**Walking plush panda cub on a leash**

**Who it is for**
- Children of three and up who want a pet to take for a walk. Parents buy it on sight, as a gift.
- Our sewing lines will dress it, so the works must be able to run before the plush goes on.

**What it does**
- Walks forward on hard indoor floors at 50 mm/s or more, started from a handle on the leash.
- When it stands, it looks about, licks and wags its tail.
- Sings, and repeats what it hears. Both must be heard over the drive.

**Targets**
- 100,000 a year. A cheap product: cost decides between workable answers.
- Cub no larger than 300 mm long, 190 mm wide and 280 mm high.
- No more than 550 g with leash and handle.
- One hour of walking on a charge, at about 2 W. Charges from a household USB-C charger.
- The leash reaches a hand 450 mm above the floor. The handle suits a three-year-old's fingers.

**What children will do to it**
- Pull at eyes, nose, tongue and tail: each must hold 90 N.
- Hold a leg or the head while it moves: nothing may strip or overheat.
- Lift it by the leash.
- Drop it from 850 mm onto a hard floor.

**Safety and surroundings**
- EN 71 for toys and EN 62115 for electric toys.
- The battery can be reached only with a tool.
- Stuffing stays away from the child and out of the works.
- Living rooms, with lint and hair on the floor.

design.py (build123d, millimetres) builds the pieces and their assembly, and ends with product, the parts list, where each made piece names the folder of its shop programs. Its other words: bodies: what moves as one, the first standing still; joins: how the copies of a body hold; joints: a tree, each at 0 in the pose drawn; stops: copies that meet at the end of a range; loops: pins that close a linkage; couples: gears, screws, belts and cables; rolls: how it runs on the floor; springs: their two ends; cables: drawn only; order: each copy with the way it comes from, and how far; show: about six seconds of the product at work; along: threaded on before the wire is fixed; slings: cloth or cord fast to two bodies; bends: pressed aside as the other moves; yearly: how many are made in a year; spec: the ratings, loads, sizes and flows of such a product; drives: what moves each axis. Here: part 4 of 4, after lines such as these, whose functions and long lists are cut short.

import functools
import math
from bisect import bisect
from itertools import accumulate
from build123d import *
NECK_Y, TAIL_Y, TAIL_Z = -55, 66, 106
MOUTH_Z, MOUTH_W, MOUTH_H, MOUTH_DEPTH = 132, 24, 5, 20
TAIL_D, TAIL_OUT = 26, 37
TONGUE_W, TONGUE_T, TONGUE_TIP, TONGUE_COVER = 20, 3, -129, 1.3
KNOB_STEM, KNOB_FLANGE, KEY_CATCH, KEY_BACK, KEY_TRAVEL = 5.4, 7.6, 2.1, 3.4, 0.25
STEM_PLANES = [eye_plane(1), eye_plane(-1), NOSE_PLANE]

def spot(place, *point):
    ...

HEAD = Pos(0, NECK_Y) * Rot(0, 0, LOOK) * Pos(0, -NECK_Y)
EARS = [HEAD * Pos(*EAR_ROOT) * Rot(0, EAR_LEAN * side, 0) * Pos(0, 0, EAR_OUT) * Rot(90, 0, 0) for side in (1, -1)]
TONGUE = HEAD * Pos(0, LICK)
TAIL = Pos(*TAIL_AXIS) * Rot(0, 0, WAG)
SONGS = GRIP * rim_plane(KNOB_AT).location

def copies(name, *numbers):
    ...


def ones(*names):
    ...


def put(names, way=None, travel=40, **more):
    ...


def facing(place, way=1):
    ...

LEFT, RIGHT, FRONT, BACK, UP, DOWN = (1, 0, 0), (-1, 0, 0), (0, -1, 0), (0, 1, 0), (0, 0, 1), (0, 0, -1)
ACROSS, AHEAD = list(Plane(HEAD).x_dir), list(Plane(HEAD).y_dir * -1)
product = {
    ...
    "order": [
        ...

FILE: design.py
        {"group": "skull", "steps": [put(ones("Skull")), put(ones("Touch foil"), DOWN, 100)]}, put(["@skull"], UP), put(copies("Head screw", 1, 2, 3, 4), UP),
        {"group": "face", "steps": [
            put(ones("Face panel")),
            *[put([f"Stem backing-{k}"], facing(HEAD * seat.location, way), 20) for k, (seat, way) in enumerate(zip(STEM_PLANES, (1, 1, -1)), 1)],
            *[put(ones(f"{name} eye patch"), facing(HEAD * seat.location)) for name, seat in zip(("Left", "Right"), STEM_PLANES)],
            *[step for k, (name, seat) in enumerate(zip(("Eye-1", "Eye-2", "Nose-1"), STEM_PLANES), 1) for step in (
                put([name], facing(HEAD * seat.location), 20), put([f"Lock washer-{k}"], facing(HEAD * seat.location, -1), 20))]]},
        put(ones("Head filling"), UP, 100), put(["@face"], AHEAD, 70), put(ones("Nape panel"), [-v for v in AHEAD], 60),
        *[step for k, ear in enumerate(EARS, 1) for step in (
            {"group": f"ear {k}", "steps": [put([f"Ear panel-{2 * k}"]), put([f"Ear filling-{k}"], AHEAD), put([f"Ear panel-{2 * k - 1}"], AHEAD)]},
            put([f"@ear {k}"], list(Plane(ear).y_dir)))],
        {"group": "handle board", "steps": [put(ones("Handle board")), put(ones("Record switch", "Record plunger"), UP), put(ones("Song switch", "Song lever"), UP),
            put(ones("Knob"), facing(SONGS))]},
        {"group": "handle", "steps": [
            put(ones("Handle bottom")), put(["@handle board"], UP), put(copies("Board screw", 3, 4), UP), put(ones("Walk switch", "Walk plunger"), UP),
            put(ones("Trigger", "Button") + ["Cord grip-2"], UP), put(["Cord ferrule-2"], UP), put(ones("Handle top"), UP),
            put(copies("Handle screw", 1, 2, 3, 4, 5), UP)]},
        put(["@handle"], LEFT, 60),
    ],
    "show": [
        {"move": {"handle": 100}, "seconds": 0.6},
        {"move": {"walk trigger": KEY_TRAVEL}, "seconds": 0.2},
        {"move": {"selector": 1440, "walk coupling": 0, "neck coupling": -1440, "roll": 240}, "seconds": 3, "steady": True},
        {"move": {"walk trigger": 0}, "seconds": 0.2},
        {"move": {"selector": 360, "walk coupling": 1080, "neck coupling": -1440}, "seconds": 2.4, "steady": True},
    ],
    "spec": {"grams": 450, "size": [None, 260, 250], "volts": 3.7, "watts": 2, "run_hours": 1,
             "loads": [{"on": name, "newtons": 90, "way": facing(HEAD * seat.location), "at": spot(HEAD * seat.location, 0, 0, 4)}
                       for name, seat in zip(("Eye-1", "Eye-2", "Nose-1"), STEM_PLANES)]
             + [{"on": "Tongue-1", "newtons": 90, "way": AHEAD, "at": spot(TONGUE, 0, TONGUE_TIP + 3, MOUTH_Z)},
                {"on": "Tail staff-1", "newtons": 90, "way": list(Plane(TAIL).y_dir), "at": spot(TAIL, 0, TAIL_OUT + 10, TAIL_Z)}]},
}
